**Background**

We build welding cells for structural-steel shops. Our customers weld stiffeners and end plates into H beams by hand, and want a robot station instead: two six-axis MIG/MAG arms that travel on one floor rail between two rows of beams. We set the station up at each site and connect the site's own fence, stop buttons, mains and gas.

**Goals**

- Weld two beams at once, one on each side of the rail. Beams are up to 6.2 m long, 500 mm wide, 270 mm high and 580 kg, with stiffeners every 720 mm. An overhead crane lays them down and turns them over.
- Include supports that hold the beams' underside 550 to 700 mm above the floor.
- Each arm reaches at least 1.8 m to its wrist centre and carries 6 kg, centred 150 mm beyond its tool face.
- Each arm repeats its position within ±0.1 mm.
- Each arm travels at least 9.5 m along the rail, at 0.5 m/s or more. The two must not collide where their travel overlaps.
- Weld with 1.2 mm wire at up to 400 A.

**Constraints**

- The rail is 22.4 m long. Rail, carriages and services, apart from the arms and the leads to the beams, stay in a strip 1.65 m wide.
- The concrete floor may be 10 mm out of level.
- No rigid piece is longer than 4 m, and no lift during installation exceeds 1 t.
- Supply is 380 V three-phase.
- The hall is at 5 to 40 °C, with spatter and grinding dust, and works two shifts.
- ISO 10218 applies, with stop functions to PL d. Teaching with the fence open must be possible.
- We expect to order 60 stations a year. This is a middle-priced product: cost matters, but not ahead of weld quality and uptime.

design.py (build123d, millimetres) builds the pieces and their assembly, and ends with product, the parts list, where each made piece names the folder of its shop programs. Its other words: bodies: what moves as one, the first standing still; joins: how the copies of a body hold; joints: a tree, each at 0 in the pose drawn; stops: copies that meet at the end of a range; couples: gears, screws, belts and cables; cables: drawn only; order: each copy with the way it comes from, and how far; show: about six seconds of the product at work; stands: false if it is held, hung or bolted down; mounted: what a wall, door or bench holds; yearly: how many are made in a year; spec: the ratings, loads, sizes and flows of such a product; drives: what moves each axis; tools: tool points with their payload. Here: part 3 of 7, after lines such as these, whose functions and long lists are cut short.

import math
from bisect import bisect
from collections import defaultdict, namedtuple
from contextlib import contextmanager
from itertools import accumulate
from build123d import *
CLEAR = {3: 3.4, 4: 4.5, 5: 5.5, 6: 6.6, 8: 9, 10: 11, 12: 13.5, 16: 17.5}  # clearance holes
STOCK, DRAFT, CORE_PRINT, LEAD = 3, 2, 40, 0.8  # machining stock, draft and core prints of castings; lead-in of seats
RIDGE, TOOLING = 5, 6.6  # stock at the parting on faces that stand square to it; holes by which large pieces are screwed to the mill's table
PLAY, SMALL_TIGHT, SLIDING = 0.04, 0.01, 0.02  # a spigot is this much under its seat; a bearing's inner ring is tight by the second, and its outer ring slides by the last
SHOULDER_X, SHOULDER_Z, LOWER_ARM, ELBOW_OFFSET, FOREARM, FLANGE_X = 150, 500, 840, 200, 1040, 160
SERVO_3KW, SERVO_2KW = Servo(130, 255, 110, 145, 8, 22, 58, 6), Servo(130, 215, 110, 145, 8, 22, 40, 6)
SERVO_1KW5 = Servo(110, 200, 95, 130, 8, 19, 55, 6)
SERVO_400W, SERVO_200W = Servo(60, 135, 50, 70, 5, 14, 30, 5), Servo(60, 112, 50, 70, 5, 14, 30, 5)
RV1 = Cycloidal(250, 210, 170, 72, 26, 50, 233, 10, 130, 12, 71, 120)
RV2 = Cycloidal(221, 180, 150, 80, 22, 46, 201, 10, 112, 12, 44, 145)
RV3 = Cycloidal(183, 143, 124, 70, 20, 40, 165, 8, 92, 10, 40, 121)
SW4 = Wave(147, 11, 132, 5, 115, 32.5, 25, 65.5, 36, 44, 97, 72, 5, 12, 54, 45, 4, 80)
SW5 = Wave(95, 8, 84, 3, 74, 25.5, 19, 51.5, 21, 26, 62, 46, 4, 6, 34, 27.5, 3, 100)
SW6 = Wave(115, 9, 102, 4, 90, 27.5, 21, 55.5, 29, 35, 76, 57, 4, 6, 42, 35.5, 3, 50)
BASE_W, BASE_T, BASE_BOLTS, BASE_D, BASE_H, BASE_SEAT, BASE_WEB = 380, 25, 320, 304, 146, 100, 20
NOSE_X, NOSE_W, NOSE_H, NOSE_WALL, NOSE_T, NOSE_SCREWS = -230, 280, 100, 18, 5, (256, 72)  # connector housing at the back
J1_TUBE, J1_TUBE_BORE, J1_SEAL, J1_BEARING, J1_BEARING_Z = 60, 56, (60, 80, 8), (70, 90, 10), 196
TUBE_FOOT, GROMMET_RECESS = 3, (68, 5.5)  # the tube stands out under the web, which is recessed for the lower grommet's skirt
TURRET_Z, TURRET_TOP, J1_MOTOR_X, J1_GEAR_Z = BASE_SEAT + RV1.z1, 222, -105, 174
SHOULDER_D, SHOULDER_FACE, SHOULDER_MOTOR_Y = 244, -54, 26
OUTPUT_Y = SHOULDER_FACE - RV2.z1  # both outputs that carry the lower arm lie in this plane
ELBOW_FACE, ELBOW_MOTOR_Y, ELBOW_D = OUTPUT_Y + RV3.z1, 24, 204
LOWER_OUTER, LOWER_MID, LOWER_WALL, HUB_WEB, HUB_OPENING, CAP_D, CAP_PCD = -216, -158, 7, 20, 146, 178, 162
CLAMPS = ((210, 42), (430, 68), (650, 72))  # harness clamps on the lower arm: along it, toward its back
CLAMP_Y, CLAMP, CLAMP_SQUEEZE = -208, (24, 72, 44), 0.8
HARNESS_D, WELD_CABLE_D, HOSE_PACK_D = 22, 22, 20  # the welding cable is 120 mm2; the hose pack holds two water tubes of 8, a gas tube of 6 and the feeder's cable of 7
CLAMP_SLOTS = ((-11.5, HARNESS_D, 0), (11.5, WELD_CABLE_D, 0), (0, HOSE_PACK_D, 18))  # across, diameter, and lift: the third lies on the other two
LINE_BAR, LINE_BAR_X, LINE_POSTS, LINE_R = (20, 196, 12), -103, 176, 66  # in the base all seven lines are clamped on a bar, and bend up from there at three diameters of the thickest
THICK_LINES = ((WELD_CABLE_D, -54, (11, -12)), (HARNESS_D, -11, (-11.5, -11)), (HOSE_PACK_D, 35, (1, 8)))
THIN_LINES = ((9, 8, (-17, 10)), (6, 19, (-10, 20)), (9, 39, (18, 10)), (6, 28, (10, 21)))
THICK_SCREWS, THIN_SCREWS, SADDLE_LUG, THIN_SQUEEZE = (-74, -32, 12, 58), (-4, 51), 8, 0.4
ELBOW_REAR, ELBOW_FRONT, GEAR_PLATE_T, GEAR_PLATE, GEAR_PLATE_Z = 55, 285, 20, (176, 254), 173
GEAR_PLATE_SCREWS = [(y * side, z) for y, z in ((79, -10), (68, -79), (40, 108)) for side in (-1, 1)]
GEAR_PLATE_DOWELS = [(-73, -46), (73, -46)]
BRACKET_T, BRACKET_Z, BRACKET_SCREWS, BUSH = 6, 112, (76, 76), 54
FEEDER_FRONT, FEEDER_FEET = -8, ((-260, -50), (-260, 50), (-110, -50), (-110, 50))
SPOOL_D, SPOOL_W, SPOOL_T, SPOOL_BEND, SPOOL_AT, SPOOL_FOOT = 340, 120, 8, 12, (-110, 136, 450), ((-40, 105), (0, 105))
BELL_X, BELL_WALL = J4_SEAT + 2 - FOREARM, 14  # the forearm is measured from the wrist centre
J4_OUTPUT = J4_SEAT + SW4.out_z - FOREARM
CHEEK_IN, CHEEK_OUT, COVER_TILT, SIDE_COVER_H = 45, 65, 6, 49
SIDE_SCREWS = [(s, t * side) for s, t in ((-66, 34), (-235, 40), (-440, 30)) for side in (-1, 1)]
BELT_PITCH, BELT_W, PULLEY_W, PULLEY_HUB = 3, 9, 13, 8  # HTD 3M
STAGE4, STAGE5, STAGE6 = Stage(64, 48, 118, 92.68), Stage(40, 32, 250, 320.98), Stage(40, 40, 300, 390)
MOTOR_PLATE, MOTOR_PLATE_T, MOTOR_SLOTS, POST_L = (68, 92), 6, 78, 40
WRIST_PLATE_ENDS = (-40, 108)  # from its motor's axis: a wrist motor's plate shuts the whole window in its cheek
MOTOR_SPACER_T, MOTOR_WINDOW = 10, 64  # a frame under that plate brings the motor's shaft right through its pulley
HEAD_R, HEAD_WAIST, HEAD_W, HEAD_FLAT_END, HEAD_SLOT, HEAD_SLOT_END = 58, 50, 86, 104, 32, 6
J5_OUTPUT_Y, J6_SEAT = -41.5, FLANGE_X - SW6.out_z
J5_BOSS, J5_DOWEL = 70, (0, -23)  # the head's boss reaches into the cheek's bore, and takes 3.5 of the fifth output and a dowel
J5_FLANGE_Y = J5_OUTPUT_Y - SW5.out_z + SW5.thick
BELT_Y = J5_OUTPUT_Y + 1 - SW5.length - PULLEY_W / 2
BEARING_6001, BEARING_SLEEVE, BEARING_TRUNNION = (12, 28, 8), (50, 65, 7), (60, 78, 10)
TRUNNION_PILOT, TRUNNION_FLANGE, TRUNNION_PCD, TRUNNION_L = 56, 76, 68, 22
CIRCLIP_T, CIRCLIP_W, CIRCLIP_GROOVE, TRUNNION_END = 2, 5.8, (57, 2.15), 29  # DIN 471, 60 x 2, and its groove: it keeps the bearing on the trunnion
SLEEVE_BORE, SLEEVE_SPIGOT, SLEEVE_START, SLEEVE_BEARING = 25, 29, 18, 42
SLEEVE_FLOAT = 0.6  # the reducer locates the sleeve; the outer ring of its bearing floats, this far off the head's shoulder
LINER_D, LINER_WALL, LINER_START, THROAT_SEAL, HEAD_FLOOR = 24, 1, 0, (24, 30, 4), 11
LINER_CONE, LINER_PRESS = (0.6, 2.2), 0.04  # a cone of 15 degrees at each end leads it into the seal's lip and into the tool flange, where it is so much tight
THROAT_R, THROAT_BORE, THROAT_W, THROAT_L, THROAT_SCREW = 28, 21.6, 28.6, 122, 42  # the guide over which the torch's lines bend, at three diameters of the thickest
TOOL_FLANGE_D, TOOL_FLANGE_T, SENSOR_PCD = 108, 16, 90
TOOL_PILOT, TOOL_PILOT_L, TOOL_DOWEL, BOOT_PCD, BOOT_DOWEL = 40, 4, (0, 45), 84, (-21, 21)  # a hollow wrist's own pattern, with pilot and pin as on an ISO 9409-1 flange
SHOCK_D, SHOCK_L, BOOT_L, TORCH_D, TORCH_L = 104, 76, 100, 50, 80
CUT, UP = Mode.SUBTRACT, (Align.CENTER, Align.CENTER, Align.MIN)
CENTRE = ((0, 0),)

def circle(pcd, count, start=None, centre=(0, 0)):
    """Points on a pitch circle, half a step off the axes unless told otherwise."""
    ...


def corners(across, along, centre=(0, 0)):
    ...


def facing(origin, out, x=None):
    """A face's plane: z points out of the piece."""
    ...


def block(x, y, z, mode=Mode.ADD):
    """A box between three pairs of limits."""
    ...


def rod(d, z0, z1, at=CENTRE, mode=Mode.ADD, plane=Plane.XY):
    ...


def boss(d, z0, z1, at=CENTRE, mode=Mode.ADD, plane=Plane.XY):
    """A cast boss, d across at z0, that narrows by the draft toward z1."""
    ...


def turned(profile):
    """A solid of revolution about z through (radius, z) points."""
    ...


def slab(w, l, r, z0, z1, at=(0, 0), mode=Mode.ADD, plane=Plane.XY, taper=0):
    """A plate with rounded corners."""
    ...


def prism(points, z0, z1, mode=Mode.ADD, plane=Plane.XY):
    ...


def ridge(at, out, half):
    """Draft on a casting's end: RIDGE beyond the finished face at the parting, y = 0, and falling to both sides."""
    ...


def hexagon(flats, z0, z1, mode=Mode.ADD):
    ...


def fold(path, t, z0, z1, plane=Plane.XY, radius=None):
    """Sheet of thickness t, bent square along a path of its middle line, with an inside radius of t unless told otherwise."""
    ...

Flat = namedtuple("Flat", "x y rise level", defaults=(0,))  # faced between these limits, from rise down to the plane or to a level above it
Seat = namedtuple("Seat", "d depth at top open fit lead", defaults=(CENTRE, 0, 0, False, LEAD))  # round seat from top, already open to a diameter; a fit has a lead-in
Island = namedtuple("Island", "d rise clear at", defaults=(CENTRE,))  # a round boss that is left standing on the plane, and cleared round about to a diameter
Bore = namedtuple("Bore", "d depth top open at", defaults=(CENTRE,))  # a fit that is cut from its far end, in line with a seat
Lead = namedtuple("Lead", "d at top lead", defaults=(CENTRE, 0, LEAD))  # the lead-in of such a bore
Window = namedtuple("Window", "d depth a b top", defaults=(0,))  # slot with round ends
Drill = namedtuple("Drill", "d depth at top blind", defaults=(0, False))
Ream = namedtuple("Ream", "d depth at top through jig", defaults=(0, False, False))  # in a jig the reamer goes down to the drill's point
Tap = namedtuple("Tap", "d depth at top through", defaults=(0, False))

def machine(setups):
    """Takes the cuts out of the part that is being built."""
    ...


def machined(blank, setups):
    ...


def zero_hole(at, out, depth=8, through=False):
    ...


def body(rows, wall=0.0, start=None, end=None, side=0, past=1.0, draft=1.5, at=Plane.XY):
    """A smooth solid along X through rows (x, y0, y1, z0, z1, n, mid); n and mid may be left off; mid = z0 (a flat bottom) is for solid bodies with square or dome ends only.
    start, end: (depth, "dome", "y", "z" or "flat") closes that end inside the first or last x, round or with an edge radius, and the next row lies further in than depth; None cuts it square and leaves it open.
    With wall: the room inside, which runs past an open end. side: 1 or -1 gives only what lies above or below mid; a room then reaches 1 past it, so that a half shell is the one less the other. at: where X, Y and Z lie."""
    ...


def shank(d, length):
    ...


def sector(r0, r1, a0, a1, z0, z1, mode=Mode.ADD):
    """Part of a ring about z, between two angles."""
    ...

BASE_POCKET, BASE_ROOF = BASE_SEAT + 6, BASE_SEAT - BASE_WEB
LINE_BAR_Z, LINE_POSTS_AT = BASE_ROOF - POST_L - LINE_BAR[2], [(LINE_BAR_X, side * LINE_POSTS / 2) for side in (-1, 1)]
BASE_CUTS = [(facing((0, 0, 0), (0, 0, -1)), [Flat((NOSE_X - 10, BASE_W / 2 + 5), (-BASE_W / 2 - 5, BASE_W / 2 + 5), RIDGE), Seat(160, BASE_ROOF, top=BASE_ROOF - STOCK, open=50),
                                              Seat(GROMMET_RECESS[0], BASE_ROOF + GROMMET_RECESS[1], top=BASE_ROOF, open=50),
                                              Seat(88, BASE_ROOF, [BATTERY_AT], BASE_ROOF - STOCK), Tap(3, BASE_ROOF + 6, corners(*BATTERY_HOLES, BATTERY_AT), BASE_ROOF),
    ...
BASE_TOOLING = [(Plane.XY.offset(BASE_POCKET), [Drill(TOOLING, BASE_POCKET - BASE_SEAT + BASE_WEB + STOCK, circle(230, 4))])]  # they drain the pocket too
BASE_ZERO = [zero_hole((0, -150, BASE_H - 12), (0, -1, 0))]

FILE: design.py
def base_outside():
    with BuildPart() as base:
        slab(BASE_W, BASE_W, 30, -STOCK, BASE_T, taper=DRAFT)
        boss(BASE_D + 4, -STOCK, BASE_H)
        slab(RIDGE - NOSE_X, NOSE_W, 12, -STOCK, NOSE_H, ((NOSE_X - RIDGE) / 2, 0), taper=DRAFT)
        boss(262, BASE_H, BASE_POCKET, mode=CUT)  # round the reducer
        fillet(base.edges().filter_by_position(Axis.Z, BASE_POCKET, BASE_POCKET), 5)
        fillet(base.edges().group_by(Axis.Z)[-1], 4)
        boss(50, BASE_POCKET, BASE_ROOF - STOCK, mode=CUT)
    return base.part


def base_core(prints=0):
    """The cable room under the web, out to the nose."""
    roof = BASE_ROOF - STOCK
    with BuildPart() as core:
        rod(258, -STOCK - prints, roof)
        slab(-NOSE_X - NOSE_WALL, NOSE_W - 40, 15, -STOCK - prints, roof, ((NOSE_X + NOSE_WALL) / 2, 0))
        fillet(core.edges().group_by(Axis.Z)[-1], 3)
    return core.part


def make_base():
    with BuildPart() as base:
        add(base_outside())
        add(base_core(1), mode=CUT)
        machine(BASE_TOOLING + BASE_CUTS + BASE_ZERO)
    return base.part


SOCKETS, NECK = [(u, 0) for u in (96, -32, 32, -96)], 30  # welding current, motor power, signals, hose pack; 21 lies free between them
BULKHEAD, BULKHEAD_HOLES, BULKHEAD_CUT, BULKHEAD_T = (43, 93), (32, 83), (35, 60), 4  # rectangular connector of size 10B
PLUG_ENTRY = ((38, 34), (50, 50))  # where the cable enters a round and a rectangular plug: out from the plate, and down
BULKHEAD_SCREWS = [p for at in SOCKETS[1:3] for p in corners(*BULKHEAD_HOLES, at)]
CONNECTOR_CUTS = [(Plane.XY.offset(NOSE_T), [Tap(4, NOSE_T, BULKHEAD_SCREWS, through=True)])]


def connector_plate_blank():
    with BuildPart() as plate:
        slab(NOSE_SCREWS[0] + 18, 96, 6, 0, NOSE_T)
        rod(CLEAR[5], 0, NOSE_T, corners(*NOSE_SCREWS), CUT)
        rod(NECK + 0.5, 0, NOSE_T, SOCKETS[::3], CUT)
        for at in SOCKETS[1:3]:
            slab(*BULKHEAD_CUT, 2, 0, NOSE_T, at, CUT)
    return plate.part


def make_connector_plate():
    return machined(connector_plate_blank(), CONNECTOR_CUTS)


def make_coupling():
    """A keyed round socket with its angled plug; z = 0 is the panel's outer face."""
    r, collar, (reach, drop) = NECK / 2, 21, PLUG_ENTRY[0]
    with BuildPart() as socket:
        add(turned([(0, -12), (r, -12), (r, 0), (collar, 0), (collar, 22), (collar - 3, 24), (collar - 3, 52), (collar - 7, 56), (0, 56)]))
        rod(28, 0, drop, [(0, reach)], plane=Plane.XZ)
    return socket.part


def make_connector():
    """A bulkhead housing with its insert, and the hood with its gland; z = 0 is the panel's outer face."""
    (w, l), (reach, drop) = BULKHEAD, PLUG_ENTRY[1]
    with BuildPart() as socket:
        slab(w, l, 4, 0, BULKHEAD_T)
        slab(BULKHEAD_CUT[0] - 1, BULKHEAD_CUT[1] - 4, 2, -NOSE_T - 12, 0)
        slab(w - 2, l - 22, 5, BULKHEAD_T, 27)
        slab(w, l - 20, 6, 27, 70)
        rod(32, 0, drop, [(0, reach)], plane=Plane.XZ)
        rod(CLEAR[4], 0, BULKHEAD_T, corners(*BULKHEAD_HOLES), CUT)
    return socket.part


def make_panel_nut(neck, flats):
    with BuildPart() as nut:
        hexagon(flats, 0, 5)
        Hole(neck / 2)
    return nut.part


TUBE_TOP = TURRET_TOP + 4 - BASE_SEAT
TUBE_PROFILE = [(J1_TUBE_BORE / 2, -BASE_WEB - TUBE_FOOT), (J1_TUBE / 2 - 1, -BASE_WEB - TUBE_FOOT), (J1_TUBE / 2 + 0.045, -BASE_WEB), (J1_TUBE / 2 + 0.045, 0), (32, 0), (32, 4), (J1_TUBE / 2, 4),
                (J1_TUBE / 2, TUBE_TOP - 3), (J1_TUBE / 2 - 1, TUBE_TOP), (J1_TUBE_BORE / 2, TUBE_TOP)]


def make_cable_tube():
    with BuildPart() as pipe:
        add(turned(TUBE_PROFILE))
    return pipe.part


def make_tube_grommet():
    """Keeps the cables off the tube's edge, which is z = 0. Its skirt is 2 % under the tube's size."""
    r, bore = 0.98 * J1_TUBE / 2, J1_TUBE_BORE / 2 - 0.4
    with BuildPart() as grommet:
        add(turned([(r, -8), (r + 2.5, -8), (r + 2.5, 2), (r, 4), (bore + 1, 3), (bore, 0), (r, 0)]))
    return grommet.part


LINE_BAR_CUTS = [(Plane.XY.offset(LINE_BAR[2]), [Drill(CLEAR[5], LINE_BAR[2], [(0, y) for _, y in LINE_POSTS_AT]), Tap(4, LINE_BAR[2], [(0, y) for y in THICK_SCREWS + THIN_SCREWS], through=True)])]


def line_bar_blank():
    with BuildPart() as bar:
        slab(*LINE_BAR[:2], 4, 0, LINE_BAR[2])
    return bar.part


def make_line_bar():
    return machined(line_bar_blank(), LINE_BAR_CUTS)


def aim(lane, place):
    """The way from a lane on the bar to a place in the tube."""
    return (Vector(*place) - Vector(LINE_BAR_X, lane)).normalized()


def make_line_saddle(thick):
    """Presses lines on the bar, whose face is z = 0: the thick ones from below, each aimed at the tube, or the thin ones from above."""
    lines, screws, squeeze, sense = (THICK_LINES, THICK_SCREWS, CLAMP_SQUEEZE, -1) if thick else (THIN_LINES, THIN_SCREWS, THIN_SQUEEZE, 1)
    top = sense * (lines[0][0] + 4)
    with BuildPart() as saddle:
        slab(LINE_BAR[0], screws[-1] - screws[0] + 13, 3, *sorted((0, top)), (0, (screws[0] + screws[-1]) / 2))
        for d, lane, place in lines:
            way = aim(lane, place) if thick else Vector(1, 0, 0)
            slab(d + 0.4, 2 * (d - squeeze), d / 2, -LINE_BAR[0], LINE_BAR[0], mode=CUT, plane=Plane((0, lane, 0), (-way.Y, way.X, 0), way))
        rod(CLEAR[4], 0, top, [(0, y) for y in screws], CUT)
        rod(8, sense * SADDLE_LUG, top, [(0, y) for y in screws], CUT)
    return saddle.part


BRANCH_L, BRANCHES = 45, ((18, 9), (12, -11))  # diameter and place of the harness's power and signal branches


def make_harness_joint():
    """The moulded fork in which the harness parts for the two connectors; its neck, as it is squeezed, lies along x in the saddle, with a flat on the bar."""
    front, r = -LINE_BAR[0] / 2, (HARNESS_D - CLAMP_SQUEEZE) / 2 + 0.04
    with BuildPart() as joint:
        prism([(front, -13), (front, 13), (-BRANCH_L, 21), (-BRANCH_L, -21)], -13, 13)
        fillet(joint.edges(), 2)
        rod(2 * r, front, 2 - front, plane=Plane.YZ)
        block((front, 2 - front), (-r, r), (0, r))
    return joint.part


# ================================================================ arm: turret
UPRIGHT = Plane((0, 0, 0), (0, 0, 1), (0, -1, 0))  # lofts along z: across is -x, thickness is -y
SIDEWAYS = Plane.XZ  # lofts along x: across is z, thickness is -y
TURRET_DISC = [(TURRET_Z - RIDGE, -150, 160, -150, 150, 2, 0), (175, -154, 182, -154, 154, 2.1, 0), (200, -152, 188, -152, 152, 2.2, 0), (TURRET_TOP + RIDGE, -135, 184, -138, 138, 2.3, 0)]
TURRET_COLUMN = [(170, -128, -14, -70, 70, 2.4, 0), (230, -172, -40, -88, 88, 2.6, 0), (300, -226, -44, -72, 72, 2.8, 0), (380, -254, -42, -50, 48, 3, 0), (440, -252, -48, -20, 46, 3, 0), (500, -250, -50, -16, 44, 3, 0)]
TURRET_ROOM = [(218, -152, -58, -68, 68, 2.6, 0), (262, -188, -54, -68, 68, 2.7, 0), (305, -214, -55, -59, 59, 2.8, 0), (368, -238, -55, -40, 40, 3, 0)]
GREASE_PORTS = (((-62, -73), (-62, 73)), ((78, 0), (-78, 0)), ((0, -63), (0, 63)))  # inlet and outlet of the first three axes, on their motors' faces
GREASE_PAST = 3  # the first and third axes' ways are drilled so far past the cored faces of their rooms
CORE_HOLE = (130, 295, 76)  # x, z, diameter
SHOULDER_OUT = facing((SHOULDER_X, SHOULDER_FACE, SHOULDER_Z), (0, -1, 0))
SHOULDER_IN = facing((SHOULDER_X, SHOULDER_MOTOR_Y, SHOULDER_Z), (0, 1, 0))
J1_BEARING_DEPTH = J1_BEARING_Z - TURRET_Z
TURRET_UNDER, TURRET_OVER = facing((0, 0, TURRET_Z), (0, 0, -1)), Plane.XY.offset(TURRET_TOP)


def reducer_seat(rv, face, rise=STOCK):
    depth = rv.length - rv.z1
    return [Seat(face, 0, top=-rise, open=rv.body - 6), Seat(rv.body, depth + 1, open=rv.body - 6, fit=True), Tap(rv.screw, 2.25 * rv.screw, circle(rv.pcd, 8))]


def grease_ways(ports, depth):
    return [Tap(6, 8, ports), Drill(5, depth, ports)]


def motor_seat(servo, face, rise, at=(0, 0), open=0):
    return [Seat(face, 0, [at], -rise, open), Tap(servo.screw, 2 * servo.screw, circle(servo.pcd, 4, centre=at))]


def motor_bore(servo, depth, top):
    return Bore(servo.pilot, depth + STOCK + 1, top, servo.pilot - 2 * STOCK)


TURRET_TOOLING = [(TURRET_OVER, [Drill(TOOLING, TURRET_TOP - TURRET_Z + RIDGE, [(x, side * y) for x, y in ((-82, 112), (56, 120)) for side in (-1, 1)], -RIDGE)])]

TURRET_CUTS = [(TURRET_UNDER, [*reducer_seat(RV1, 336, RIDGE), Seat(J1_BEARING[1] + SLIDING, J1_BEARING_DEPTH + J1_BEARING[2], top=J1_BEARING_DEPTH, open=70, fit=True),
                               Seat(J1_SEAL[1], TURRET_TOP - TURRET_Z - 6, top=J1_BEARING_DEPTH + J1_BEARING[2], open=70, fit=True)]),
               (TURRET_OVER, [*motor_seat(SERVO_2KW, 186, RIDGE + 1, (J1_MOTOR_X, 0)), Seat(SERVO_2KW.pilot, 7, [(J1_MOTOR_X, 0)], fit=True), Seat(50, TURRET_TOP - J1_GEAR_Z + 1, [(J1_MOTOR_X, 0)], 7),
                              Window(66, 0, *SPOOL_FOOT, -RIDGE - 1), Tap(8, 16, SPOOL_FOOT), *grease_ways(GREASE_PORTS[0], TURRET_TOP - J1_GEAR_Z + GREASE_PAST)]),
               (SHOULDER_OUT, [*reducer_seat(RV2, SHOULDER_D + 6), motor_bore(SERVO_3KW, SHOULDER_MOTOR_Y - SHOULDER_FACE, 41)]),
               (SHOULDER_IN, [Seat(190, -STOCK, top=-18, open=178), *motor_seat(SERVO_3KW, 190, STOCK, open=SERVO_3KW.pilot), Lead(SERVO_3KW.pilot), *grease_ways(GREASE_PORTS[1], 40)])]


TURRET_ZERO = [zero_hole((0, -154, TURRET_Z + 14), (0, -1, 0), 10), zero_hole((SHOULDER_X + SHOULDER_D / 2, SHOULDER_FACE + 12, SHOULDER_Z), (1, 0, 0), 10)]


def hub(d, y0, y1, at, mid=0):
    """A cast hub along y, d across at the parting."""
    for y in (y0, y1):
        boss(d, -mid, -y, [at], plane=SIDEWAYS)


def turret_outside():
    with BuildPart() as turret:
        add(body(TURRET_DISC, at=UPRIGHT))
        ridge((0, 0, TURRET_TOP), (0, 0, 1), 160)
        ridge((0, 0, TURRET_Z), (0, 0, -1), 160)
        add(body(TURRET_COLUMN, at=UPRIGHT))
        hub(SHOULDER_D, SHOULDER_FACE - STOCK, SHOULDER_MOTOR_Y + STOCK, (SHOULDER_X, SHOULDER_Z))
    return turret.part


def turret_cores(prints=0):
    """The gear room, the column's room and the shoulder bore."""
    r, low = RV1.body / 2 - STOCK, TURRET_Z - RIDGE - prints
    gears = turned([(0, low), (r, low), (r, J1_GEAR_Z), (92, J1_GEAR_Z), (92, J1_BEARING_Z), (35, J1_BEARING_Z), (35, TURRET_TOP + RIDGE + prints), (0, TURRET_TOP + RIDGE + prints)])
    with BuildPart() as column:
        add(body(TURRET_ROOM, start=(12, "flat"), end=(12, "flat"), at=UPRIGHT))
        boss(CORE_HOLE[2], 0, -84 - prints, [CORE_HOLE[:2]], plane=SIDEWAYS)
    with BuildPart() as bore:
        rod(RV2.body - 2 * STOCK, STOCK + prints, RV2.z1 - RV2.length - 8, plane=SHOULDER_OUT)
        rod(SERVO_3KW.pilot - 2 * STOCK, STOCK + prints, -40, plane=SHOULDER_IN)
    return [gears, column.part, bore.part]


def make_turret():
    with BuildPart() as turret:
        add(turret_outside())
        for core in turret_cores(1):
            add(core, mode=CUT)
        machine(TURRET_TOOLING + TURRET_CUTS + TURRET_ZERO)
    return turret.part


SPOOL_SCREWS = corners(70, 70, (SPOOL_AT[0], SPOOL_AT[2]))
SPOOL_CUTS = [(facing((0, 0, 0), (0, 0, -1)), [Tap(8, 14, corners(70, 70))])]


SPOOL_FOOT_CUTS = [(Plane.XY.offset(TURRET_TOP + SPOOL_T), [Drill(CLEAR[8], SPOOL_T, SPOOL_FOOT)])]


def make_spool_bracket():
    mid, (x, y, z), left, right = SPOOL_T / 2, SPOOL_AT, SPOOL_FOOT[0][0] - 25, SPOOL_FOOT[1][0] + 25
    with BuildPart() as bracket:
        fold([(SPOOL_FOOT[0][1] - 15, TURRET_TOP + mid), (y - mid, TURRET_TOP + mid), (y - mid, 262)], SPOOL_T, left, right, Plane.YZ, SPOOL_BEND)
        prism([(left, 262), (right, 262), (right, 300), (x + 55, z + 55), (x - 55, z + 55), (x - 55, z - 55)], -y, SPOOL_T - y, plane=SIDEWAYS)
        rod(CLEAR[8], -y, SPOOL_T - y, SPOOL_SCREWS, CUT, SIDEWAYS)
        machine(SPOOL_FOOT_CUTS)
    return bracket.part


def make_spool_case():
    r = SPOOL_D / 2
    with BuildPart() as case:
        add(turned([(0, 0), (r - 12, 0), (r, 12), (r, 56), (r + 4, 56), (r + 4, 64), (r, 64), (r, SPOOL_W - 20), (r - 20, SPOOL_W - 6), (45, SPOOL_W - 6), (40, SPOOL_W), (0, SPOOL_W)]))
        rod(30, r - 10, r + 50, [(60, 0)], plane=Plane((0, 0, 0), (0, 0, 1), (-0.94, -0.34, 0)))  # outlet of the wire
        machine(SPOOL_CUTS)
    return case.part


# ================================================================ arm: lower arm, along x from the shoulder, with its back toward +z
LOWER_ROWS = [(x, z0, z1, -y1, -y0, n, -LOWER_MID) for x, z0, z1, y0, y1, n in (
    (-124, -124, 124, -210, -104, 4.5), (10, -124, 124, -210, -104, 4.5), (110, -92, 122, -208, -104, 4), (240, -48, 130, -205, -106, 3.4), (400, -14, 144, -204, -108, 3.2),
    (560, 0, 148, -204, -108, 3.2), (690, -14, 144, -205, -106, 3.4), (770, -74, 128, -208, -104, 4), (LOWER_ARM - 8, -106, 106, -210, -104, 4.5), (LOWER_ARM + 106, -106, 106, -210, -104, 4.5))]
LOWER_ENDS = dict(start=(124, "z"), end=(106, "z"))
HUBS, HUB_FACE = ((0, 0), (LOWER_ARM, 0)), OUTPUT_Y + 5
LOWER_IN, LOWER_OUT = facing((0, HUB_FACE, 0), (0, 1, 0), (1, 0, 0)), facing((0, LOWER_OUTER, 0), (0, -1, 0))
HUB_FLOOR = OUTPUT_Y - HUB_WEB - LOWER_OUTER
LOWER_CUTS = [(LOWER_IN, [cut for rv, at in zip((RV2, RV3), HUBS) for cut in (Seat(196, 0, [at], -STOCK), Seat(rv.output, 5, [at], fit=True), Drill(CLEAR[rv.out_screw], 5 + HUB_WEB + STOCK, circle(rv.out_pcd, 8, centre=at), 5))]),
              (LOWER_OUT, [Seat(196, 0, HUBS, -STOCK, HUB_OPENING - 4), Seat(HUB_OPENING - 8, HUB_FLOOR, HUBS, HUB_FLOOR - STOCK), Tap(4, 8, [p for at in HUBS for p in circle(CAP_PCD, 3, 0, at)]),
                           *[Window(38, CLAMP_Y - LOWER_OUTER, (x, z - 24), (x, z + 24), CLAMP_Y - LOWER_OUTER - STOCK) for x, z in CLAMPS],
                           Tap(6, CLAMP_Y - LOWER_OUTER + 10, [(x, z + side * 30) for x, z in CLAMPS for side in (-1, 1)], CLAMP_Y - LOWER_OUTER)])]


LOWER_TOOLING = [(face, [Drill(TOOLING, 26, [(x, side * z) for x, z in ((280, 50), (500, 72), (720, 66))], 6)]) for face, side in ((LOWER_OUT, 1), (LOWER_IN, -1))]
LOWER_ZERO = [zero_hole((x, HUB_FACE - 6, side * 94), (0, 0, side)) for (x, _), side in zip(HUBS, (-1, 1))]


def lower_arm_outside():
    with BuildPart() as arm:
        add(body(LOWER_ROWS, at=SIDEWAYS, **LOWER_ENDS))
        for at in HUBS:
            hub(190, LOWER_OUTER - STOCK, HUB_FACE + STOCK, at, LOWER_MID)
        for x, z in CLAMPS:
            slab(32, 84, 15, 180, STOCK - CLAMP_Y, (x, z), plane=SIDEWAYS, taper=DRAFT)
    return arm.part


def lower_arm_core(prints=0):
    with BuildPart() as core:
        add(body(LOWER_ROWS, LOWER_WALL, at=SIDEWAYS, **LOWER_ENDS))
        for at in HUBS:
            rod(176, 90, HUB_WEB + STOCK - OUTPUT_Y, [at], CUT, SIDEWAYS)  # the webs that the reducers are bolted to
            rod(180, -LOWER_OUTER - 20, 230, [at], CUT, SIDEWAYS)  # the rims for the caps
        for x, z in CLAMPS:
            slab(24, 76, 11, -CLAMP_Y - 20, 230, (x, z), CUT, SIDEWAYS)
        rod(HUB_OPENING, -LOWER_MID, STOCK + prints - LOWER_OUTER, HUBS, plane=SIDEWAYS)
    return core.part


def make_lower_arm():
    with BuildPart() as arm:
        add(lower_arm_outside())
        add(lower_arm_core(1), mode=CUT)
        machine(LOWER_TOOLING + LOWER_CUTS + LOWER_ZERO)
    return arm.part


def make_hub_cap():
    r = CAP_D / 2
    with BuildPart() as cap:
        add(turned([(0, 9), (0, 12), (r - 16, 4, -350), (r - 1, 4), (r, 3), (r, 0), (HUB_OPENING / 2 - 1, 0), (HUB_OPENING / 2 - 1, -4), (HUB_OPENING / 2 - 4, -4), (HUB_OPENING / 2 - 4, 1.5), (40, 6.7)]))
        rod(CLEAR[4], 0, 6, circle(CAP_PCD, 3, 0), CUT)
    return cap.part


def make_harness_clamp():
    """A saddle that goes over the harness, the welding cable and the hose pack, and presses them on the arm."""
    with BuildPart() as clamp:
        slab(CLAMP[0], CLAMP[1] + 4, 5, 0, 6)
        slab(56, CLAMP[2] + 20, 20, -CLAMP[0] / 2, CLAMP[0] / 2, (0, CLAMP[2] / 2 - 10), plane=Plane.YZ)
        block((-20, 20), (-40, 40), (-22, 0), CUT)
        for y, d, lift in CLAMP_SLOTS:
            slab(d + 0.4, 2 * (d + lift - CLAMP_SQUEEZE), d / 2, -CLAMP[0], CLAMP[0], (y, 0), CUT, Plane.YZ)
        rod(CLEAR[6], 0, 6, [(0, -30), (0, 30)], CUT)
        rod(11.5, 6, CLAMP[2], [(0, -30), (0, 30)], CUT)
    return clamp.part


# ================================================================ arm: elbow housing, along x from the elbow
ELBOW_ROWS = [(x, z0, z1, -w, w, n, 0) for x, z0, z1, w, n in ((ELBOW_REAR - RIDGE, 105, 274, 70, 3.4), (110, 62, 294, 82, 3.1), (190, 48, 301, 88, 2.8), (ELBOW_FRONT + RIDGE, 46, 300, 88, 2.7))]
ELBOW_ROOM = [(x, z0, z1, -w, w, n, 0) for x, z0, z1, w, n in ((ELBOW_REAR + 16, 100, 270, 64, 3.2), (115, 70, 286, 74, 3.1), (190, 57, 292, 80, 2.8), (240, 57, 290, 78, 2.7), (262, 62, 272, 70, 2.6), (ELBOW_FRONT + 40, 62, 272, 70, 2.6))]
ELBOW_NECK = [(0, -90, 90, -12, 50, 4, 0), (70, -86, 62, -16, 51, 3.6, 0), (105, -84, 32, -20, 52, 3.4, 0), (150, -92, 30, -30, 56, 3, 0), (190, -80, 30, -40, 56, 3, 0)]
ELBOW_OUT, ELBOW_IN = facing((0, ELBOW_FACE, 0), (0, -1, 0)), facing((0, ELBOW_MOTOR_Y, 0), (0, 1, 0))
ELBOW_BACK, ELBOW_MOUTH = facing((ELBOW_REAR, 0, ELBOW_OFFSET), (-1, 0, 0), (0, -1, 0)), facing((ELBOW_FRONT, 0, GEAR_PLATE_Z), (1, 0, 0))
ELBOW_ENTRY, ELBOW_EXIT = (175, 150), (150, 130)  # where the harness goes in, and the third motor's leads come out: x, z
HARNESS_END, EXIT_D, EXIT_FACE = 65, 22, 81
HATCH_ENDS, HATCH_W, HATCH_OPENING, HATCH_FACE, HATCH_T = ((208, -165), (232, -165)), 84, 60, 84, 3  # to reach the fourth axis's belt and the leads' plugs
HATCH_SCREWS = [(x, z + side * 36) for x, z in HATCH_ENDS for side in (-1, 1)]
ELBOW_CUTS = [(ELBOW_OUT, [*reducer_seat(RV3, ELBOW_D + 4), motor_bore(SERVO_1KW5, ELBOW_MOTOR_Y - ELBOW_FACE, 71), Drill(25, -10, [ELBOW_ENTRY], -32)]),
              (ELBOW_IN, [*motor_seat(SERVO_1KW5, 170, STOCK, open=SERVO_1KW5.pilot), Lead(SERVO_1KW5.pilot), *grease_ways(GREASE_PORTS[2], 48 + GREASE_PAST),
                          Seat(EXIT_D + 8, ELBOW_MOTOR_Y - EXIT_FACE, [(ELBOW_EXIT[0], -ELBOW_EXIT[1])], -64), Drill(EXIT_D, -30, [(ELBOW_EXIT[0], -ELBOW_EXIT[1])], ELBOW_MOTOR_Y - EXIT_FACE),
                          Window(HATCH_W, ELBOW_MOTOR_Y - HATCH_FACE, *HATCH_ENDS, -66), Window(HATCH_OPENING, -42, *HATCH_ENDS, ELBOW_MOTOR_Y - HATCH_FACE),
                          Tap(4, ELBOW_MOTOR_Y - HATCH_FACE + 10, HATCH_SCREWS, ELBOW_MOTOR_Y - HATCH_FACE, True)]),
              (ELBOW_MOUTH, [Flat((-92, 92), (-131, 131), RIDGE), Tap(6, 19, GEAR_PLATE_SCREWS), Ream(6, 8, GEAR_PLATE_DOWELS)]),
              (ELBOW_BACK, [Flat((-78, 78), (-94, 82), RIDGE), Tap(8, 16, corners(*BRACKET_SCREWS), through=True)])]
ELBOW_TOOLING = [(ELBOW_OUT, [Drill(TOOLING, 88, ((62, 90), (114, 36), (146, 44)), 2)])]
ELBOW_EYE, EYE_H = facing((270, 0, 302), (0, 0, 1)), 16
ELBOW_HOLES = [zero_hole((-ELBOW_D / 2, ELBOW_FACE + 12, 0), (-1, 0, 0), 10), (ELBOW_EYE, [Tap(6, 13, CENTRE)])]


def elbow_outside():
    with BuildPart() as elbow:
        add(body(ELBOW_ROWS, at=SIDEWAYS))
        ridge((ELBOW_REAR, 0, 0), (-1, 0, 0), 100)
        ridge((ELBOW_FRONT, 0, 0), (1, 0, 0), 100)
        add(body(ELBOW_NECK, at=SIDEWAYS.rotated((0, -45, 0))))
        hub(ELBOW_D, ELBOW_FACE - STOCK, ELBOW_MOTOR_Y + STOCK, (0, 0))
    return elbow.part


def elbow_cores(prints=0):
    with BuildPart() as room:
        add(body(ELBOW_ROOM, at=SIDEWAYS))
        rod(BUSH + 4, RIDGE + prints, -30, plane=ELBOW_BACK)  # for the torch cable
    with BuildPart() as bore:
        rod(RV3.body - 2 * STOCK, STOCK + prints, RV3.z1 - RV3.length - 10, plane=ELBOW_OUT)
        rod(SERVO_1KW5.pilot - 2 * STOCK, STOCK + prints, -48, plane=ELBOW_IN)
        rod(110, -12, -48, plane=ELBOW_IN)  # grease room
    return [room.part, bore.part]


def make_elbow_housing():
    with BuildPart() as elbow:
        add(elbow_outside())
        for core in elbow_cores(1):
            add(core, mode=CUT)
        machine(ELBOW_TOOLING + ELBOW_CUTS + ELBOW_HOLES)
    return elbow.part


def make_cable_eye():
    """Holds the seam sensor's cable, which runs along x; z = 0 is where its stud enters."""
    with BuildPart() as eye:
        add(turned([*shank(6, 11), (5, 0), (5, EYE_H - 6), (0, EYE_H - 6)]))
        rod(18, -6, 6, [(0, EYE_H)], plane=Plane.YZ)
        rod(8, -6, 6, [(0, EYE_H)], CUT, Plane.YZ)
    return eye.part


def make_hatch():
    (x0, y), (x1, _) = HATCH_ENDS
    with BuildPart() as hatch:
        with BuildSketch():
            with Locations(((x0 + x1) / 2, y)):
                SlotCenterToCenter(x1 - x0, HATCH_W - 1)
        extrude(amount=HATCH_T)
        rod(CLEAR[4], 0, HATCH_T, HATCH_SCREWS, CUT)
    return hatch.part


def make_harness_plug():
    """The harness's moulded end, which splits it into leads; z = 0 is its inner end."""
    with BuildPart() as plug:
        add(turned([(0, 0), (11.5, 0), (13.1, 11), (12.54, 11), (12.54, 23), (16, 23), (16, 38), (12, 46), (0, 46)]))
    return plug.part


J4_AT = (0, ELBOW_OFFSET - GEAR_PLATE_Z)
J4_POSTS = [(side * MOTOR_SLOTS / 2, J4_AT[1] - STAGE4.centres) for side in (-1, 1)]
GEAR_PLATE_CUTS = [(Plane.XY.offset(GEAR_PLATE_T), [Seat(SW4.body, GEAR_PLATE_T, [J4_AT], open=SW4.body - 4, fit=True), Drill(CLEAR[6], GEAR_PLATE_T, GEAR_PLATE_SCREWS),
                                                    Seat(11, 7, GEAR_PLATE_SCREWS, open=CLEAR[6]), Ream(6, GEAR_PLATE_T, GEAR_PLATE_DOWELS, through=True)])]
GEAR_PLATE_THREADS = [(Plane.XY.offset(GEAR_PLATE_T), [Tap(5, GEAR_PLATE_T, circle(SW4.pcd, 6, centre=J4_AT) + J4_POSTS, through=True)]),
                      zero_hole((-GEAR_PLATE[0] / 2, J4_AT[1], GEAR_PLATE_T / 2), (-1, 0, 0))]


def gear_plate_blank():
    with BuildPart() as plate:
        slab(*GEAR_PLATE, 72, 0, GEAR_PLATE_T)
        rod(SW4.body - 4, 0, GEAR_PLATE_T, [J4_AT], CUT)
    return plate.part


def make_gear_plate():
    return machined(gear_plate_blank(), GEAR_PLATE_CUTS + GEAR_PLATE_THREADS)


MOTOR_PLATE_CUTS = [(Plane.XY.offset(MOTOR_PLATE_T), [Tap(5, MOTOR_PLATE_T, circle(SERVO_200W.pcd, 4), through=True)])]


def motor_plate(start, end):
    """Slides along x in its slots to tension the belt."""
    with BuildPart() as plate:
        with BuildSketch():
            with Locations(((start + end) / 2, 0)):
                RectangleRounded(end - start, MOTOR_PLATE[1], 14)
            Circle(SERVO_200W.pilot / 2 + 0.15, mode=CUT)
            with GridLocations(1, MOTOR_SLOTS, 1, 2):
                SlotOverall(12, CLEAR[5], mode=CUT)
        extrude(amount=MOTOR_PLATE_T)
        machine(MOTOR_PLATE_CUTS)
    return plate.part


def make_motor_plate():
    return motor_plate(-MOTOR_PLATE[0] / 2, MOTOR_PLATE[0] / 2)


def make_wrist_motor_plate():
    return motor_plate(*WRIST_PLATE_ENDS)


MOTOR_SCREWS = [(0, side * MOTOR_SLOTS / 2) for side in (-1, 1)]
MOTOR_SPACER_CUTS = [(Plane.XY.offset(MOTOR_SPACER_T), [Drill(CLEAR[5], MOTOR_SPACER_T, MOTOR_SCREWS)])]


def make_motor_spacer():
    """A frame between a cheek and its motor's plate; the motor slides in it."""
    start, end = WRIST_PLATE_ENDS
    with BuildPart() as spacer:
        slab(end - start, MOTOR_PLATE[1], 14, 0, MOTOR_SPACER_T, ((start + end) / 2, 0))
        slab(end - start - 16, MOTOR_WINDOW, 5, 0, MOTOR_SPACER_T, ((start + end) / 2 - 2, 0), CUT)
        machine(MOTOR_SPACER_CUTS)
    return spacer.part


J4_LINER, J6_LINER = 84, FLANGE_X + TOOL_FLANGE_T - TOOL_PILOT_L - LINER_START - 0.5


def make_forearm_liner():
    """A tube that keeps the cables off the fourth reducer's spinning bore; its collar lies on the output, at z = 0."""
    r = SW4.bore / 2 - 0.8
    with BuildPart() as pipe:
        add(turned([(r - 1.5, -J4_LINER), (r, -J4_LINER), (r, 0), (SW4.shaft / 2 + 5, 0), (SW4.shaft / 2 + 5, 3), (r - 0.5, 3), (r - 1.5, 2)]))
    return pipe.part


LINER_OUTSIDE = [(LINER_D / 2 - LINER_CONE[0], 0), (LINER_D / 2, LINER_CONE[1]), (LINER_D / 2, J6_LINER - LINER_CONE[1]), (LINER_D / 2 - LINER_CONE[0], J6_LINER)]


def make_wrist_liner():
    """A ground steel tube through the sixth drive. It is pressed into the tool flange, flush with the pilot's floor; its other end runs in the throat's seal and guide."""
    bore = LINER_D / 2 - LINER_WALL
    with BuildPart() as pipe:
        add(turned([(bore, 0), *LINER_OUTSIDE, (bore, J6_LINER)]))
    return pipe.part


FEEDER_Z = BRACKET_Z + 2 * BRACKET_T


def make_feeder_bracket():
    mid = BRACKET_T / 2
    with BuildPart() as bracket:
        fold([(FEEDER_FEET[0][0] - 25, BRACKET_Z + mid), (ELBOW_REAR - mid, BRACKET_Z + mid), (ELBOW_REAR - mid, ELBOW_OFFSET + 56)], BRACKET_T, -72, 72, SIDEWAYS)
        rod(BUSH, 0, BRACKET_T, mode=CUT, plane=ELBOW_BACK)
        rod(CLEAR[8], 0, BRACKET_T, corners(*BRACKET_SCREWS), CUT, ELBOW_BACK)
        rod(CLEAR[6], BRACKET_Z, BRACKET_Z + BRACKET_T, FEEDER_FEET, CUT)
    return bracket.part


def make_insulating_plate():
    (x0, _), (x1, _) = FEEDER_FEET[1:3]
    with BuildPart() as plate:
        slab(x1 - x0 + 40, 130, 8, 0, BRACKET_T, ((x0 + x1) / 2, 0))
        rod(CLEAR[6], 0, BRACKET_T, FEEDER_FEET, CUT)
    return plate.part


FEEDER_CUTS = [(facing((0, 0, 0), (0, 0, -1)), [Tap(6, 12, FEEDER_FEET)])]


def make_feeder(size):
    """Four-roll wire feeder with gas valve, on z = 0."""
    l, w, h = size
    rear, line = FEEDER_FRONT - l, ELBOW_OFFSET - FEEDER_Z
    with BuildPart() as feeder:
        slab(l, h, 22, -w / 2, w / 2, (FEEDER_FRONT - l / 2, h / 2), plane=SIDEWAYS)
        chamfer(feeder.edges().filter_by(lambda e: abs(abs(e.center().Y) - w / 2) < 0.01), 8)
        slab(l - 60, h - 70, 14, w / 2, w / 2 + 3, (FEEDER_FRONT - l / 2, h / 2), plane=SIDEWAYS)  # lid over the rolls
        slab(30, 18, 3, w / 2, w / 2 + 8, (FEEDER_FRONT - 60, 30), plane=SIDEWAYS)  # its catch
        rod(40, FEEDER_FRONT, FEEDER_FRONT + 28, [(0, line)], plane=Plane.YZ)  # torch socket
        rod(22, rear - 18, rear, [(0, line + 45), (-40, 34), (0, 34)], plane=Plane.YZ)  # wire inlet, welding cable, hose pack
        machine(FEEDER_CUTS)
    return feeder.part


# ================================================================ arm: forearm, along x to the wrist centre at the origin
FOREARM_ROWS = [(x, z0, z1, -w, w, n, 0) for x, z0, z1, w, n in (
    (BELL_X - RIDGE, -90, 90, 88, 2), (-700, -88, 90, 87, 2), (-620, -70, 84, 76, 2), (-530, -62, 84, 71, 2.4), (-480, -64, 96, 71, 3.6), (-440, -70, 110, 72, 6), (-340, -72, 102, 72, 7),
    (-240, -44, 84, 72, 8), (-130, -42, 65, 72, 8), (-66, -54, 59, 72, 8), (57, -57, 57, 72, 8))]
FOREARM_ROOM = [(x, z0, z1, -w, w, n, 0) for x, z0, z1, w, n in (
    (J4_OUTPUT + BELL_WALL, -76, 78, 75, 2), (-620, -62, 76, 68, 2), (-530, -54, 76, 62, 2.4), (-490, -54, 76, 52, 3), (-455, -52, 74, 42, 4), (-420, -50, 72, 40, 4))]
ALONG_COVER = Rot(0, COVER_TILT, 0)  # the belts and side covers lie along this line
CHEEKS = [Plane(ALONG_COVER * facing((0, side * CHEEK_OUT, 0), (0, side, 0)).location) for side in (-1, 1)]
BELL = facing((J4_OUTPUT, 0, 0), (-1, 0, 0))
BELL_DEPTH = J4_OUTPUT - BELL_X


def cheek_cuts(stage):
    return [Flat((-500, 62), (-118, 118), 9), Tap(4, 10, SIDE_SCREWS), Tap(5, 10, [(-stage.centres, side * MOTOR_SLOTS / 2) for side in (-1, 1)])]


# The first cheek is faced, and the reducer's seat in it only roughed. This seat is then bored through the trunnion bearing's, in one set-up with it.
J5_RECESS, J5_ROUGHED = CHEEK_OUT + J5_FLANGE_Y, SW5.body - 0.8
FOREARM_CUTS = [(CHEEKS[0], [*cheek_cuts(STAGE5), Seat(SW5.flange + 2, J5_RECESS, open=SW5.body - 6), Seat(J5_ROUGHED, CHEEK_OUT - CHEEK_IN + 1, top=J5_RECESS, open=SW5.body - 6), Lead(SW5.body, top=J5_RECESS),
                             Tap(3, CHEEK_OUT - CHEEK_IN, circle(SW5.pcd, 6), J5_RECESS, True)]),
                (CHEEKS[1], [*cheek_cuts(STAGE6), Seat(BEARING_TRUNNION[1] + SLIDING, CHEEK_OUT - CHEEK_IN + 1, open=SW5.body - 6, fit=True),
                             Bore(SW5.body, 2 * CHEEK_OUT - J5_RECESS, CHEEK_OUT + CHEEK_IN, J5_ROUGHED)]),
                (BELL, [Seat(194, -BELL_DEPTH, top=-BELL_DEPTH - RIDGE, open=150), Seat(158, -6, top=-BELL_DEPTH, open=150), Seat(158, -3, top=-6, open=40), Seat(SW4.output, 0, top=-3, open=40, fit=True),
                        Seat(SW4.shaft + 10.2, 3, open=40), Drill(CLEAR[5], BELL_WALL, circle(SW4.out_pcd, SW4.out_count))])]


FOREARM_EYE, J5_ZERO_R = facing((-440, 0, 111), (0, 0, 1)), 44.5
FOREARM_HOLES = [zero_hole((BELL_X + 15, -89, 0), (0, -1, 0), 12, True), zero_hole((J5_ZERO_R, CHEEK_OUT, 0), (0, 1, 0), CHEEK_OUT - CHEEK_IN, True), (FOREARM_EYE, [Tap(6, 13, CENTRE)])]


def forearm_outside():
    with BuildPart() as forearm:
        add(body(FOREARM_ROWS, end=(57, "z"), at=SIDEWAYS))
        ridge((BELL_X, 0, 0), (-1, 0, 0), 100)
    return forearm.part


def forearm_core(prints=0):
    """The tube's room, the channel between the cheeks, the motors' window and the bores at both ends."""
    with BuildPart() as core:
        add(body(FOREARM_ROOM, at=SIDEWAYS))
        reach = 80 + prints
        with BuildSketch(SIDEWAYS, mode=Mode.PRIVATE) as channel:
            Polygon((-446, -reach), (reach, -reach), (reach, reach + 15), (-258, reach + 15), (-258, 73), (-446, 92), align=None)
            fillet(channel.vertices().sort_by(Axis.X)[:2], 12)
        extrude(channel.sketch, amount=CHEEK_IN, both=True)
        slab(STAGE6.centres - STAGE5.centres + 70, MOTOR_WINDOW, 8, -CHEEK_OUT - reach, reach - CHEEK_OUT, (-(STAGE5.centres + STAGE6.centres) / 2, 0), plane=CHEEKS[0])
        rod(SW5.body - 6, -reach, reach, plane=SIDEWAYS)
        rod(150, 6, BELL_DEPTH + RIDGE + prints, plane=BELL)
        rod(40, 6, -BELL_WALL - 2, plane=BELL)
    return core.part


def make_forearm():
    with BuildPart() as forearm:
        add(forearm_outside())
        add(forearm_core(1), mode=CUT)
        machine(FOREARM_CUTS + FOREARM_HOLES)
    return forearm.part


SIDE_ROWS = [(x, -w, w, -h, h, n, 0) for x, w, h, n in ((-456, 52, 46, 5), (-415, 56, 48, 5), (-300, 56, 48, 5), (-150, 46, 47, 5), (-66, 50, SIDE_COVER_H, 5), (54, 54, SIDE_COVER_H, 5))]
SIDE_ENDS, SIDE_WALL, SIDE_LUG = dict(start=(22, "z"), end=(54, "z")), 4, 8
SIDE_CUTS = [(facing((0, 0, 0), (0, 0, -1)), [Flat((-460, 60), (-60, 60), STOCK)]),
             (Plane.XY.offset(SIDE_COVER_H), [Drill(CLEAR[4], SIDE_COVER_H, SIDE_SCREWS, SIDE_COVER_H - SIDE_LUG), Seat(9, SIDE_COVER_H - SIDE_LUG, SIDE_SCREWS)])]


def side_cover_outside():
    return body([(*r[:6], -STOCK) for r in SIDE_ROWS], side=1, **SIDE_ENDS)


def side_cover_core(prints=0):
    """The room inside, less the screws' bosses."""
    with BuildPart() as core:
        add(body([(*r[:6], -STOCK) for r in SIDE_ROWS], SIDE_WALL, side=1, **SIDE_ENDS))
        for x, y in SIDE_SCREWS:
            back = 30 * (x == SIDE_SCREWS[-1][0])  # the last pair fills the corners
            slab(16 + back, 46, 7.9, -STOCK - 2, SIDE_COVER_H, (x - back / 2, y + math.copysign(15, y)), CUT)
        if prints:
            slab(440, 36, 10, -STOCK - prints, -STOCK, (-200, 0))
    return core.part


def make_side_cover():
    with BuildPart() as cover:
        add(side_cover_outside())
        add(side_cover_core(), mode=CUT)
        machine(SIDE_CUTS)
    return cover.part


# ================================================================ arm: wrist head and torch, along z from the wrist centre; the fifth axis is y
WAIST_START, HEAD_BORE = math.sqrt(HEAD_R ** 2 - 54 ** 2), (BEARING_SLEEVE[1] + SLIDING) / 2
HEAD_RELIEF, SLEEVE_SEAT_END = BEARING_SLEEVE[1] / 2 + 0.5, SLEEVE_BEARING + BEARING_SLEEVE[2] + 1
HEAD_OUTSIDE = [(0, -HEAD_R), (54, WAIST_START, HEAD_R), (HEAD_WAIST, 45), (HEAD_WAIST, 108), (HEAD_R, 126), (HEAD_R, J6_SEAT - 1), (HEAD_R - 1, J6_SEAT)]
HEAD_INSIDE = [(SW6.body / 2 + LEAD, J6_SEAT), (SW6.body / 2, J6_SEAT - LEAD), (SW6.body / 2, J6_SEAT - SW6.depth - 1), (HEAD_RELIEF + LEAD, J6_SEAT - SW6.depth - 1),
               (HEAD_RELIEF, J6_SEAT - SW6.depth - 1 - LEAD), (HEAD_RELIEF, SLEEVE_SEAT_END + 1.5), (HEAD_BORE, SLEEVE_SEAT_END), (HEAD_BORE, SLEEVE_BEARING - SLEEVE_FLOAT), (31.3, SLEEVE_BEARING - SLEEVE_FLOAT),
               (31.3, HEAD_FLOOR), (THROAT_SEAL[1] / 2, HEAD_FLOOR), (THROAT_SEAL[1] / 2, -10)]
EAR_IN, EAR_OUT = facing((0, -HEAD_W / 2, 0), (0, -1, 0)), facing((0, HEAD_W / 2, 0), (0, 1, 0))
# The bevels' grease room is shut by the sleeve's and the pinion's sealed bearings, the throat's seal and four plugs. The driver holes of the fifth axis pass above and below its floor.
J5_SCREWS, EAR_WEB, DRIVER_HOLE, PINION_FLOOR = circle(SW5.out_pcd, SW5.out_count, 0), 6, 8, 19.5
BOSS_RISE, PILOT_DEPTH = CHEEK_IN - HEAD_W / 2, J5_OUTPUT_Y + HEAD_W / 2
HEAD_PORTS = [facing((side * 51, 0, 28), (side, 0, 0)) for side in (-1, 1)]
HEAD_ROOF, THROAT_SCREWS = facing((0, 0, HEAD_SLOT_END), (0, 0, -1)), [(-THROAT_SCREW, 0), (THROAT_SCREW, 0)]
HEAD_CUTS = [(Plane.XY.offset(J6_SEAT), [Tap(4, 10, circle(SW6.pcd, 6))]),
             (EAR_IN, [Flat((-HEAD_R, HEAD_R), (-HEAD_R, HEAD_FLAT_END), HEAD_R - HEAD_W / 2, BOSS_RISE), Flat((-HEAD_R, HEAD_R), (J5_BOSS / 2 + 1, HEAD_FLAT_END), BOSS_RISE), Island(J5_BOSS, BOSS_RISE, J5_BOSS + 40),
                       Seat(SW5.output, PILOT_DEPTH, top=-BOSS_RISE, fit=True, lead=0.4), Drill(CLEAR[4], 10, J5_SCREWS, PILOT_DEPTH), Ream(4, PILOT_DEPTH + 7, [J5_DOWEL], PILOT_DEPTH)]),
             (EAR_OUT, [Flat((-HEAD_R, HEAD_R), (-HEAD_FLAT_END, HEAD_R), HEAD_R - HEAD_W / 2), Drill(DRIVER_HOLE, HEAD_W / 2 - J5_OUTPUT_Y - EAR_WEB, J5_SCREWS, blind=True),
                        Seat(TRUNNION_PILOT, HEAD_W / 2 - PINION_FLOOR, fit=True), Tap(3, 6, circle(TRUNNION_PCD, 6))]),
             (HEAD_ROOF, [Flat((-HEAD_R - 2, HEAD_R + 2), (-HEAD_SLOT / 2, HEAD_SLOT / 2), HEAD_R + HEAD_SLOT_END)]),
             *[(port, [Seat(12, 0, top=-4), *grease_ways(CENTRE, 22)]) for port in HEAD_PORTS]]
HEAD_HOLES = [(HEAD_ROOF, [Tap(4, 12, THROAT_SCREWS)]), zero_hole((0, HEAD_W / 2, J5_ZERO_R), (0, 1, 0), 4), zero_hole((HEAD_R, 0, J6_SEAT - 7), (1, 0, 0), 6)]


def make_wrist_head():
    with BuildPart() as head:
        add(turned([*HEAD_OUTSIDE, *HEAD_INSIDE, (0, -10)]))
        machine(HEAD_CUTS + HEAD_HOLES)
    return head.part


def make_hole_plug():
    """Shuts a driver hole, in which it is squeezed by a tenth; its flange lies on the slot's wall, at z = 0."""
    r, wall = 1.12 * DRIVER_HOLE / 2, PINION_FLOOR - HEAD_SLOT / 2
    with BuildPart() as plug:
        add(turned([(0, -wall - 1.5), (r - 0.8, -wall - 1.5), (r + 0.2, -wall), (r, -wall), (r, 0), (r + 0.7, 0), (r + 0.7, 1.5), (0, 1.5)]))
    return plug.part


def make_throat_guide():
    """Two rounded shoulders over which the torch's lines bend to either side. It carries the liner's end, and keeps the plugs in."""
    top, r, mouth = HEAD_SLOT_END, THROAT_BORE / 2, LINER_START - 6
    x, flare = r + THROAT_R, THROAT_R - math.sqrt(THROAT_R ** 2 - 6 ** 2)
    with BuildPart() as guide:
        rod(2 * THROAT_R, -THROAT_W / 2, THROAT_W / 2, [(-x, LINER_START), (x, LINER_START)], plane=Plane.XZ)
        block((-THROAT_L / 2, THROAT_L / 2), (-THROAT_W, THROAT_W), (-2 * THROAT_R, top), Mode.INTERSECT)
        block((-x, x), (-THROAT_W / 2, THROAT_W / 2), (mouth, top))
        rod(THROAT_SEAL[1] - 0.2, top, top + 0.9)
        add(turned([(0, mouth), (r + flare + 0.2, mouth), (r, LINER_START, -THROAT_R), (0, LINER_START)]), mode=CUT)
        rod(LINER_D + 0.4, LINER_START, top + 1, mode=CUT)
        rod(CLEAR[4], -THROAT_R, top, THROAT_SCREWS, CUT)
        rod(8, -THROAT_R, LINER_START, THROAT_SCREWS, CUT)
    return guide.part


TRUNNION_CUTS = [(Plane.XY.offset(6), [Drill(CLEAR[3], 6, circle(TRUNNION_PCD, 6))])]

TRUNNION_SEAT, TRUNNION_BORE, TRUNNION_NECK = TRUNNION_L - BEARING_TRUNNION[2], (BEARING_6001[1] + SLIDING) / 2, (BEARING_TRUNNION[0] + SMALL_TIGHT) / 2
TRUNNION_PROFILE = [(TRUNNION_BORE, -5), (TRUNNION_PILOT / 2 - 0.5, -5), (TRUNNION_PILOT / 2 - PLAY / 2, -4.5), (TRUNNION_PILOT / 2 - PLAY / 2, 0), (TRUNNION_FLANGE / 2, 0), (TRUNNION_FLANGE / 2, 6), (31, 6), (31, TRUNNION_SEAT),
                    (TRUNNION_NECK, TRUNNION_SEAT), (TRUNNION_NECK, TRUNNION_END - 0.5), (29.5, TRUNNION_END), (TRUNNION_BORE, TRUNNION_END), (TRUNNION_BORE, TRUNNION_L - 8), (12.5, TRUNNION_L - 8), (12.5, 3), (TRUNNION_BORE, 3)]


def make_trunnion():
    with BuildPart() as trunnion:
        add(turned(TRUNNION_PROFILE))
        d, w = CIRCLIP_GROOVE
        add(turned([(d / 2, TRUNNION_L), (TRUNNION_FLANGE / 2, TRUNNION_L), (TRUNNION_FLANGE / 2, TRUNNION_L + w), (d / 2, TRUNNION_L + w)]), mode=CUT)
        machine(TRUNNION_CUTS)
    return trunnion.part


def make_circlip():
    """As it lies in its groove; its lugs are left off"""
    r = CIRCLIP_GROOVE[0] / 2
    with BuildPart() as clip:
        sector(r, r + CIRCLIP_W, 10, 350, 0, CIRCLIP_T)
    return clip.part


SPACER_L = -BELT_Y - PULLEY_W / 2 - PULLEY_HUB - HEAD_W / 2 - TRUNNION_L
SPACER_PROFILE = [(6.1, 0), (8.5, 0), (8.5, SPACER_L), (6.1, SPACER_L)]


def make_pulley_spacer():
    with BuildPart() as spacer:
        add(turned(SPACER_PROFILE))
    return spacer.part


BEARING_GAP = TRUNNION_L - 3 - BEARING_6001[2]


def make_bearing_spacer():
    """Between the inner rings of the pinion's bearings, as long as the shoulder between their outer rings."""
    with BuildPart() as spacer:
        add(turned([(r, BEARING_GAP * (z > 0)) for r, z in SPACER_PROFILE]))
    return spacer.part


SLEEVE_END, SLEEVE_NECK = J6_SEAT + SW6.out_z + 1 - SW6.length, (BEARING_SLEEVE[0] + SMALL_TIGHT) / 2
SLEEVE_PROFILE = [(SLEEVE_BORE / 2, SLEEVE_START), (SLEEVE_SPIGOT / 2 - 0.5, SLEEVE_START), (SLEEVE_SPIGOT / 2 + 0.025, SLEEVE_START + 1), (SLEEVE_SPIGOT / 2 + 0.025, SLEEVE_BEARING - 6), (24.5, SLEEVE_BEARING - 6), (SLEEVE_NECK, SLEEVE_BEARING - 5.5),
                  (SLEEVE_NECK, SLEEVE_BEARING + 7), (27, SLEEVE_BEARING + 7), (27, SLEEVE_END + 3), (SW6.input / 2 + 0.03, SLEEVE_END + 3), (SW6.input / 2 + 0.03, SLEEVE_END), (SLEEVE_BORE / 2, SLEEVE_END)]
SLEEVE_CUTS = [(facing((0, 0, SLEEVE_BEARING - 6), (0, 0, -1)), [Drill(6, SLEEVE_END - SLEEVE_BEARING, circle(SW6.in_pcd, 4), blind=True)]), (Plane.XY.offset(SLEEVE_END), [Drill(CLEAR[3], 6, circle(SW6.in_pcd, 4))])]


def make_drive_sleeve():
    with BuildPart() as sleeve:
        add(turned(SLEEVE_PROFILE))
        machine(SLEEVE_CUTS)
    return sleeve.part


TOOL_BORE, PILOT_FLOOR = (LINER_D - LINER_PRESS) / 2, TOOL_FLANGE_T - TOOL_PILOT_L
TOOL_PROFILE = [(TOOL_BORE, 0.5), (TOOL_BORE + 0.5, 0), (SW6.output / 2, 0), (SW6.output / 2, -2.5), (SW6.output / 2 + 0.5, -3), (TOOL_FLANGE_D / 2 - 1, -3), (TOOL_FLANGE_D / 2, -2), (TOOL_FLANGE_D / 2, TOOL_FLANGE_T - 1),
                (TOOL_FLANGE_D / 2 - 1, TOOL_FLANGE_T), (TOOL_PILOT / 2 + 0.5, TOOL_FLANGE_T), (TOOL_PILOT / 2, TOOL_FLANGE_T - 0.5), (TOOL_PILOT / 2, PILOT_FLOOR), (TOOL_BORE, PILOT_FLOOR)]
TOOL_CUTS = [(Plane.XY.offset(TOOL_FLANGE_T), [Drill(CLEAR[4], TOOL_FLANGE_T, circle(SW6.out_pcd, SW6.out_count)), Seat(8, 6, circle(SW6.out_pcd, SW6.out_count), open=CLEAR[4]), Tap(5, 12, circle(SENSOR_PCD, 4)),
                                               Ream(6, 8, [TOOL_DOWEL])])]
TOOL_ZERO = [zero_hole((TOOL_FLANGE_D / 2, 0, 6), (1, 0, 0))]


def make_tool_flange():
    with BuildPart() as flange:
        add(turned(TOOL_PROFILE))
        machine(TOOL_CUTS + TOOL_ZERO)
    return flange.part


BOOT_SCREWS, BOOT_FLANGE = circle(BOOT_PCD, 4, 0), 10
SHOCK_CUTS = [(Plane.XY.offset(SHOCK_L), [Tap(5, 12, BOOT_SCREWS), Ream(6, 8, [BOOT_DOWEL])])]


def tool_spigot():
    r, bore = (TOOL_PILOT - PLAY) / 2, LINER_D / 2 - LINER_WALL
    return [(bore, 0.5 - TOOL_PILOT_L), (r - 0.5, 0.5 - TOOL_PILOT_L), (r, 1 - TOOL_PILOT_L), (r, 0)]


def make_shock_sensor():
    """Spigot and pin hole below; pilot, pin hole and threads for the torch above."""
    r, spigot = SHOCK_D / 2, tool_spigot()
    with BuildPart() as sensor:
        add(turned([*spigot, (r, 0), (r, SHOCK_L - 4), (r - 4, SHOCK_L), (TOOL_PILOT / 2, SHOCK_L), (TOOL_PILOT / 2, SHOCK_L - TOOL_PILOT_L), (spigot[0][0], SHOCK_L - TOOL_PILOT_L)]))
        rod(CLEAR[5], 0, 10, circle(SENSOR_PCD, 4), CUT)
        rod(9.5, 10, SHOCK_L, circle(SENSOR_PCD, 4), CUT)
        rod(6.02, 0, 9, [TOOL_DOWEL], CUT)
        machine(SHOCK_CUTS)
    return sensor.part
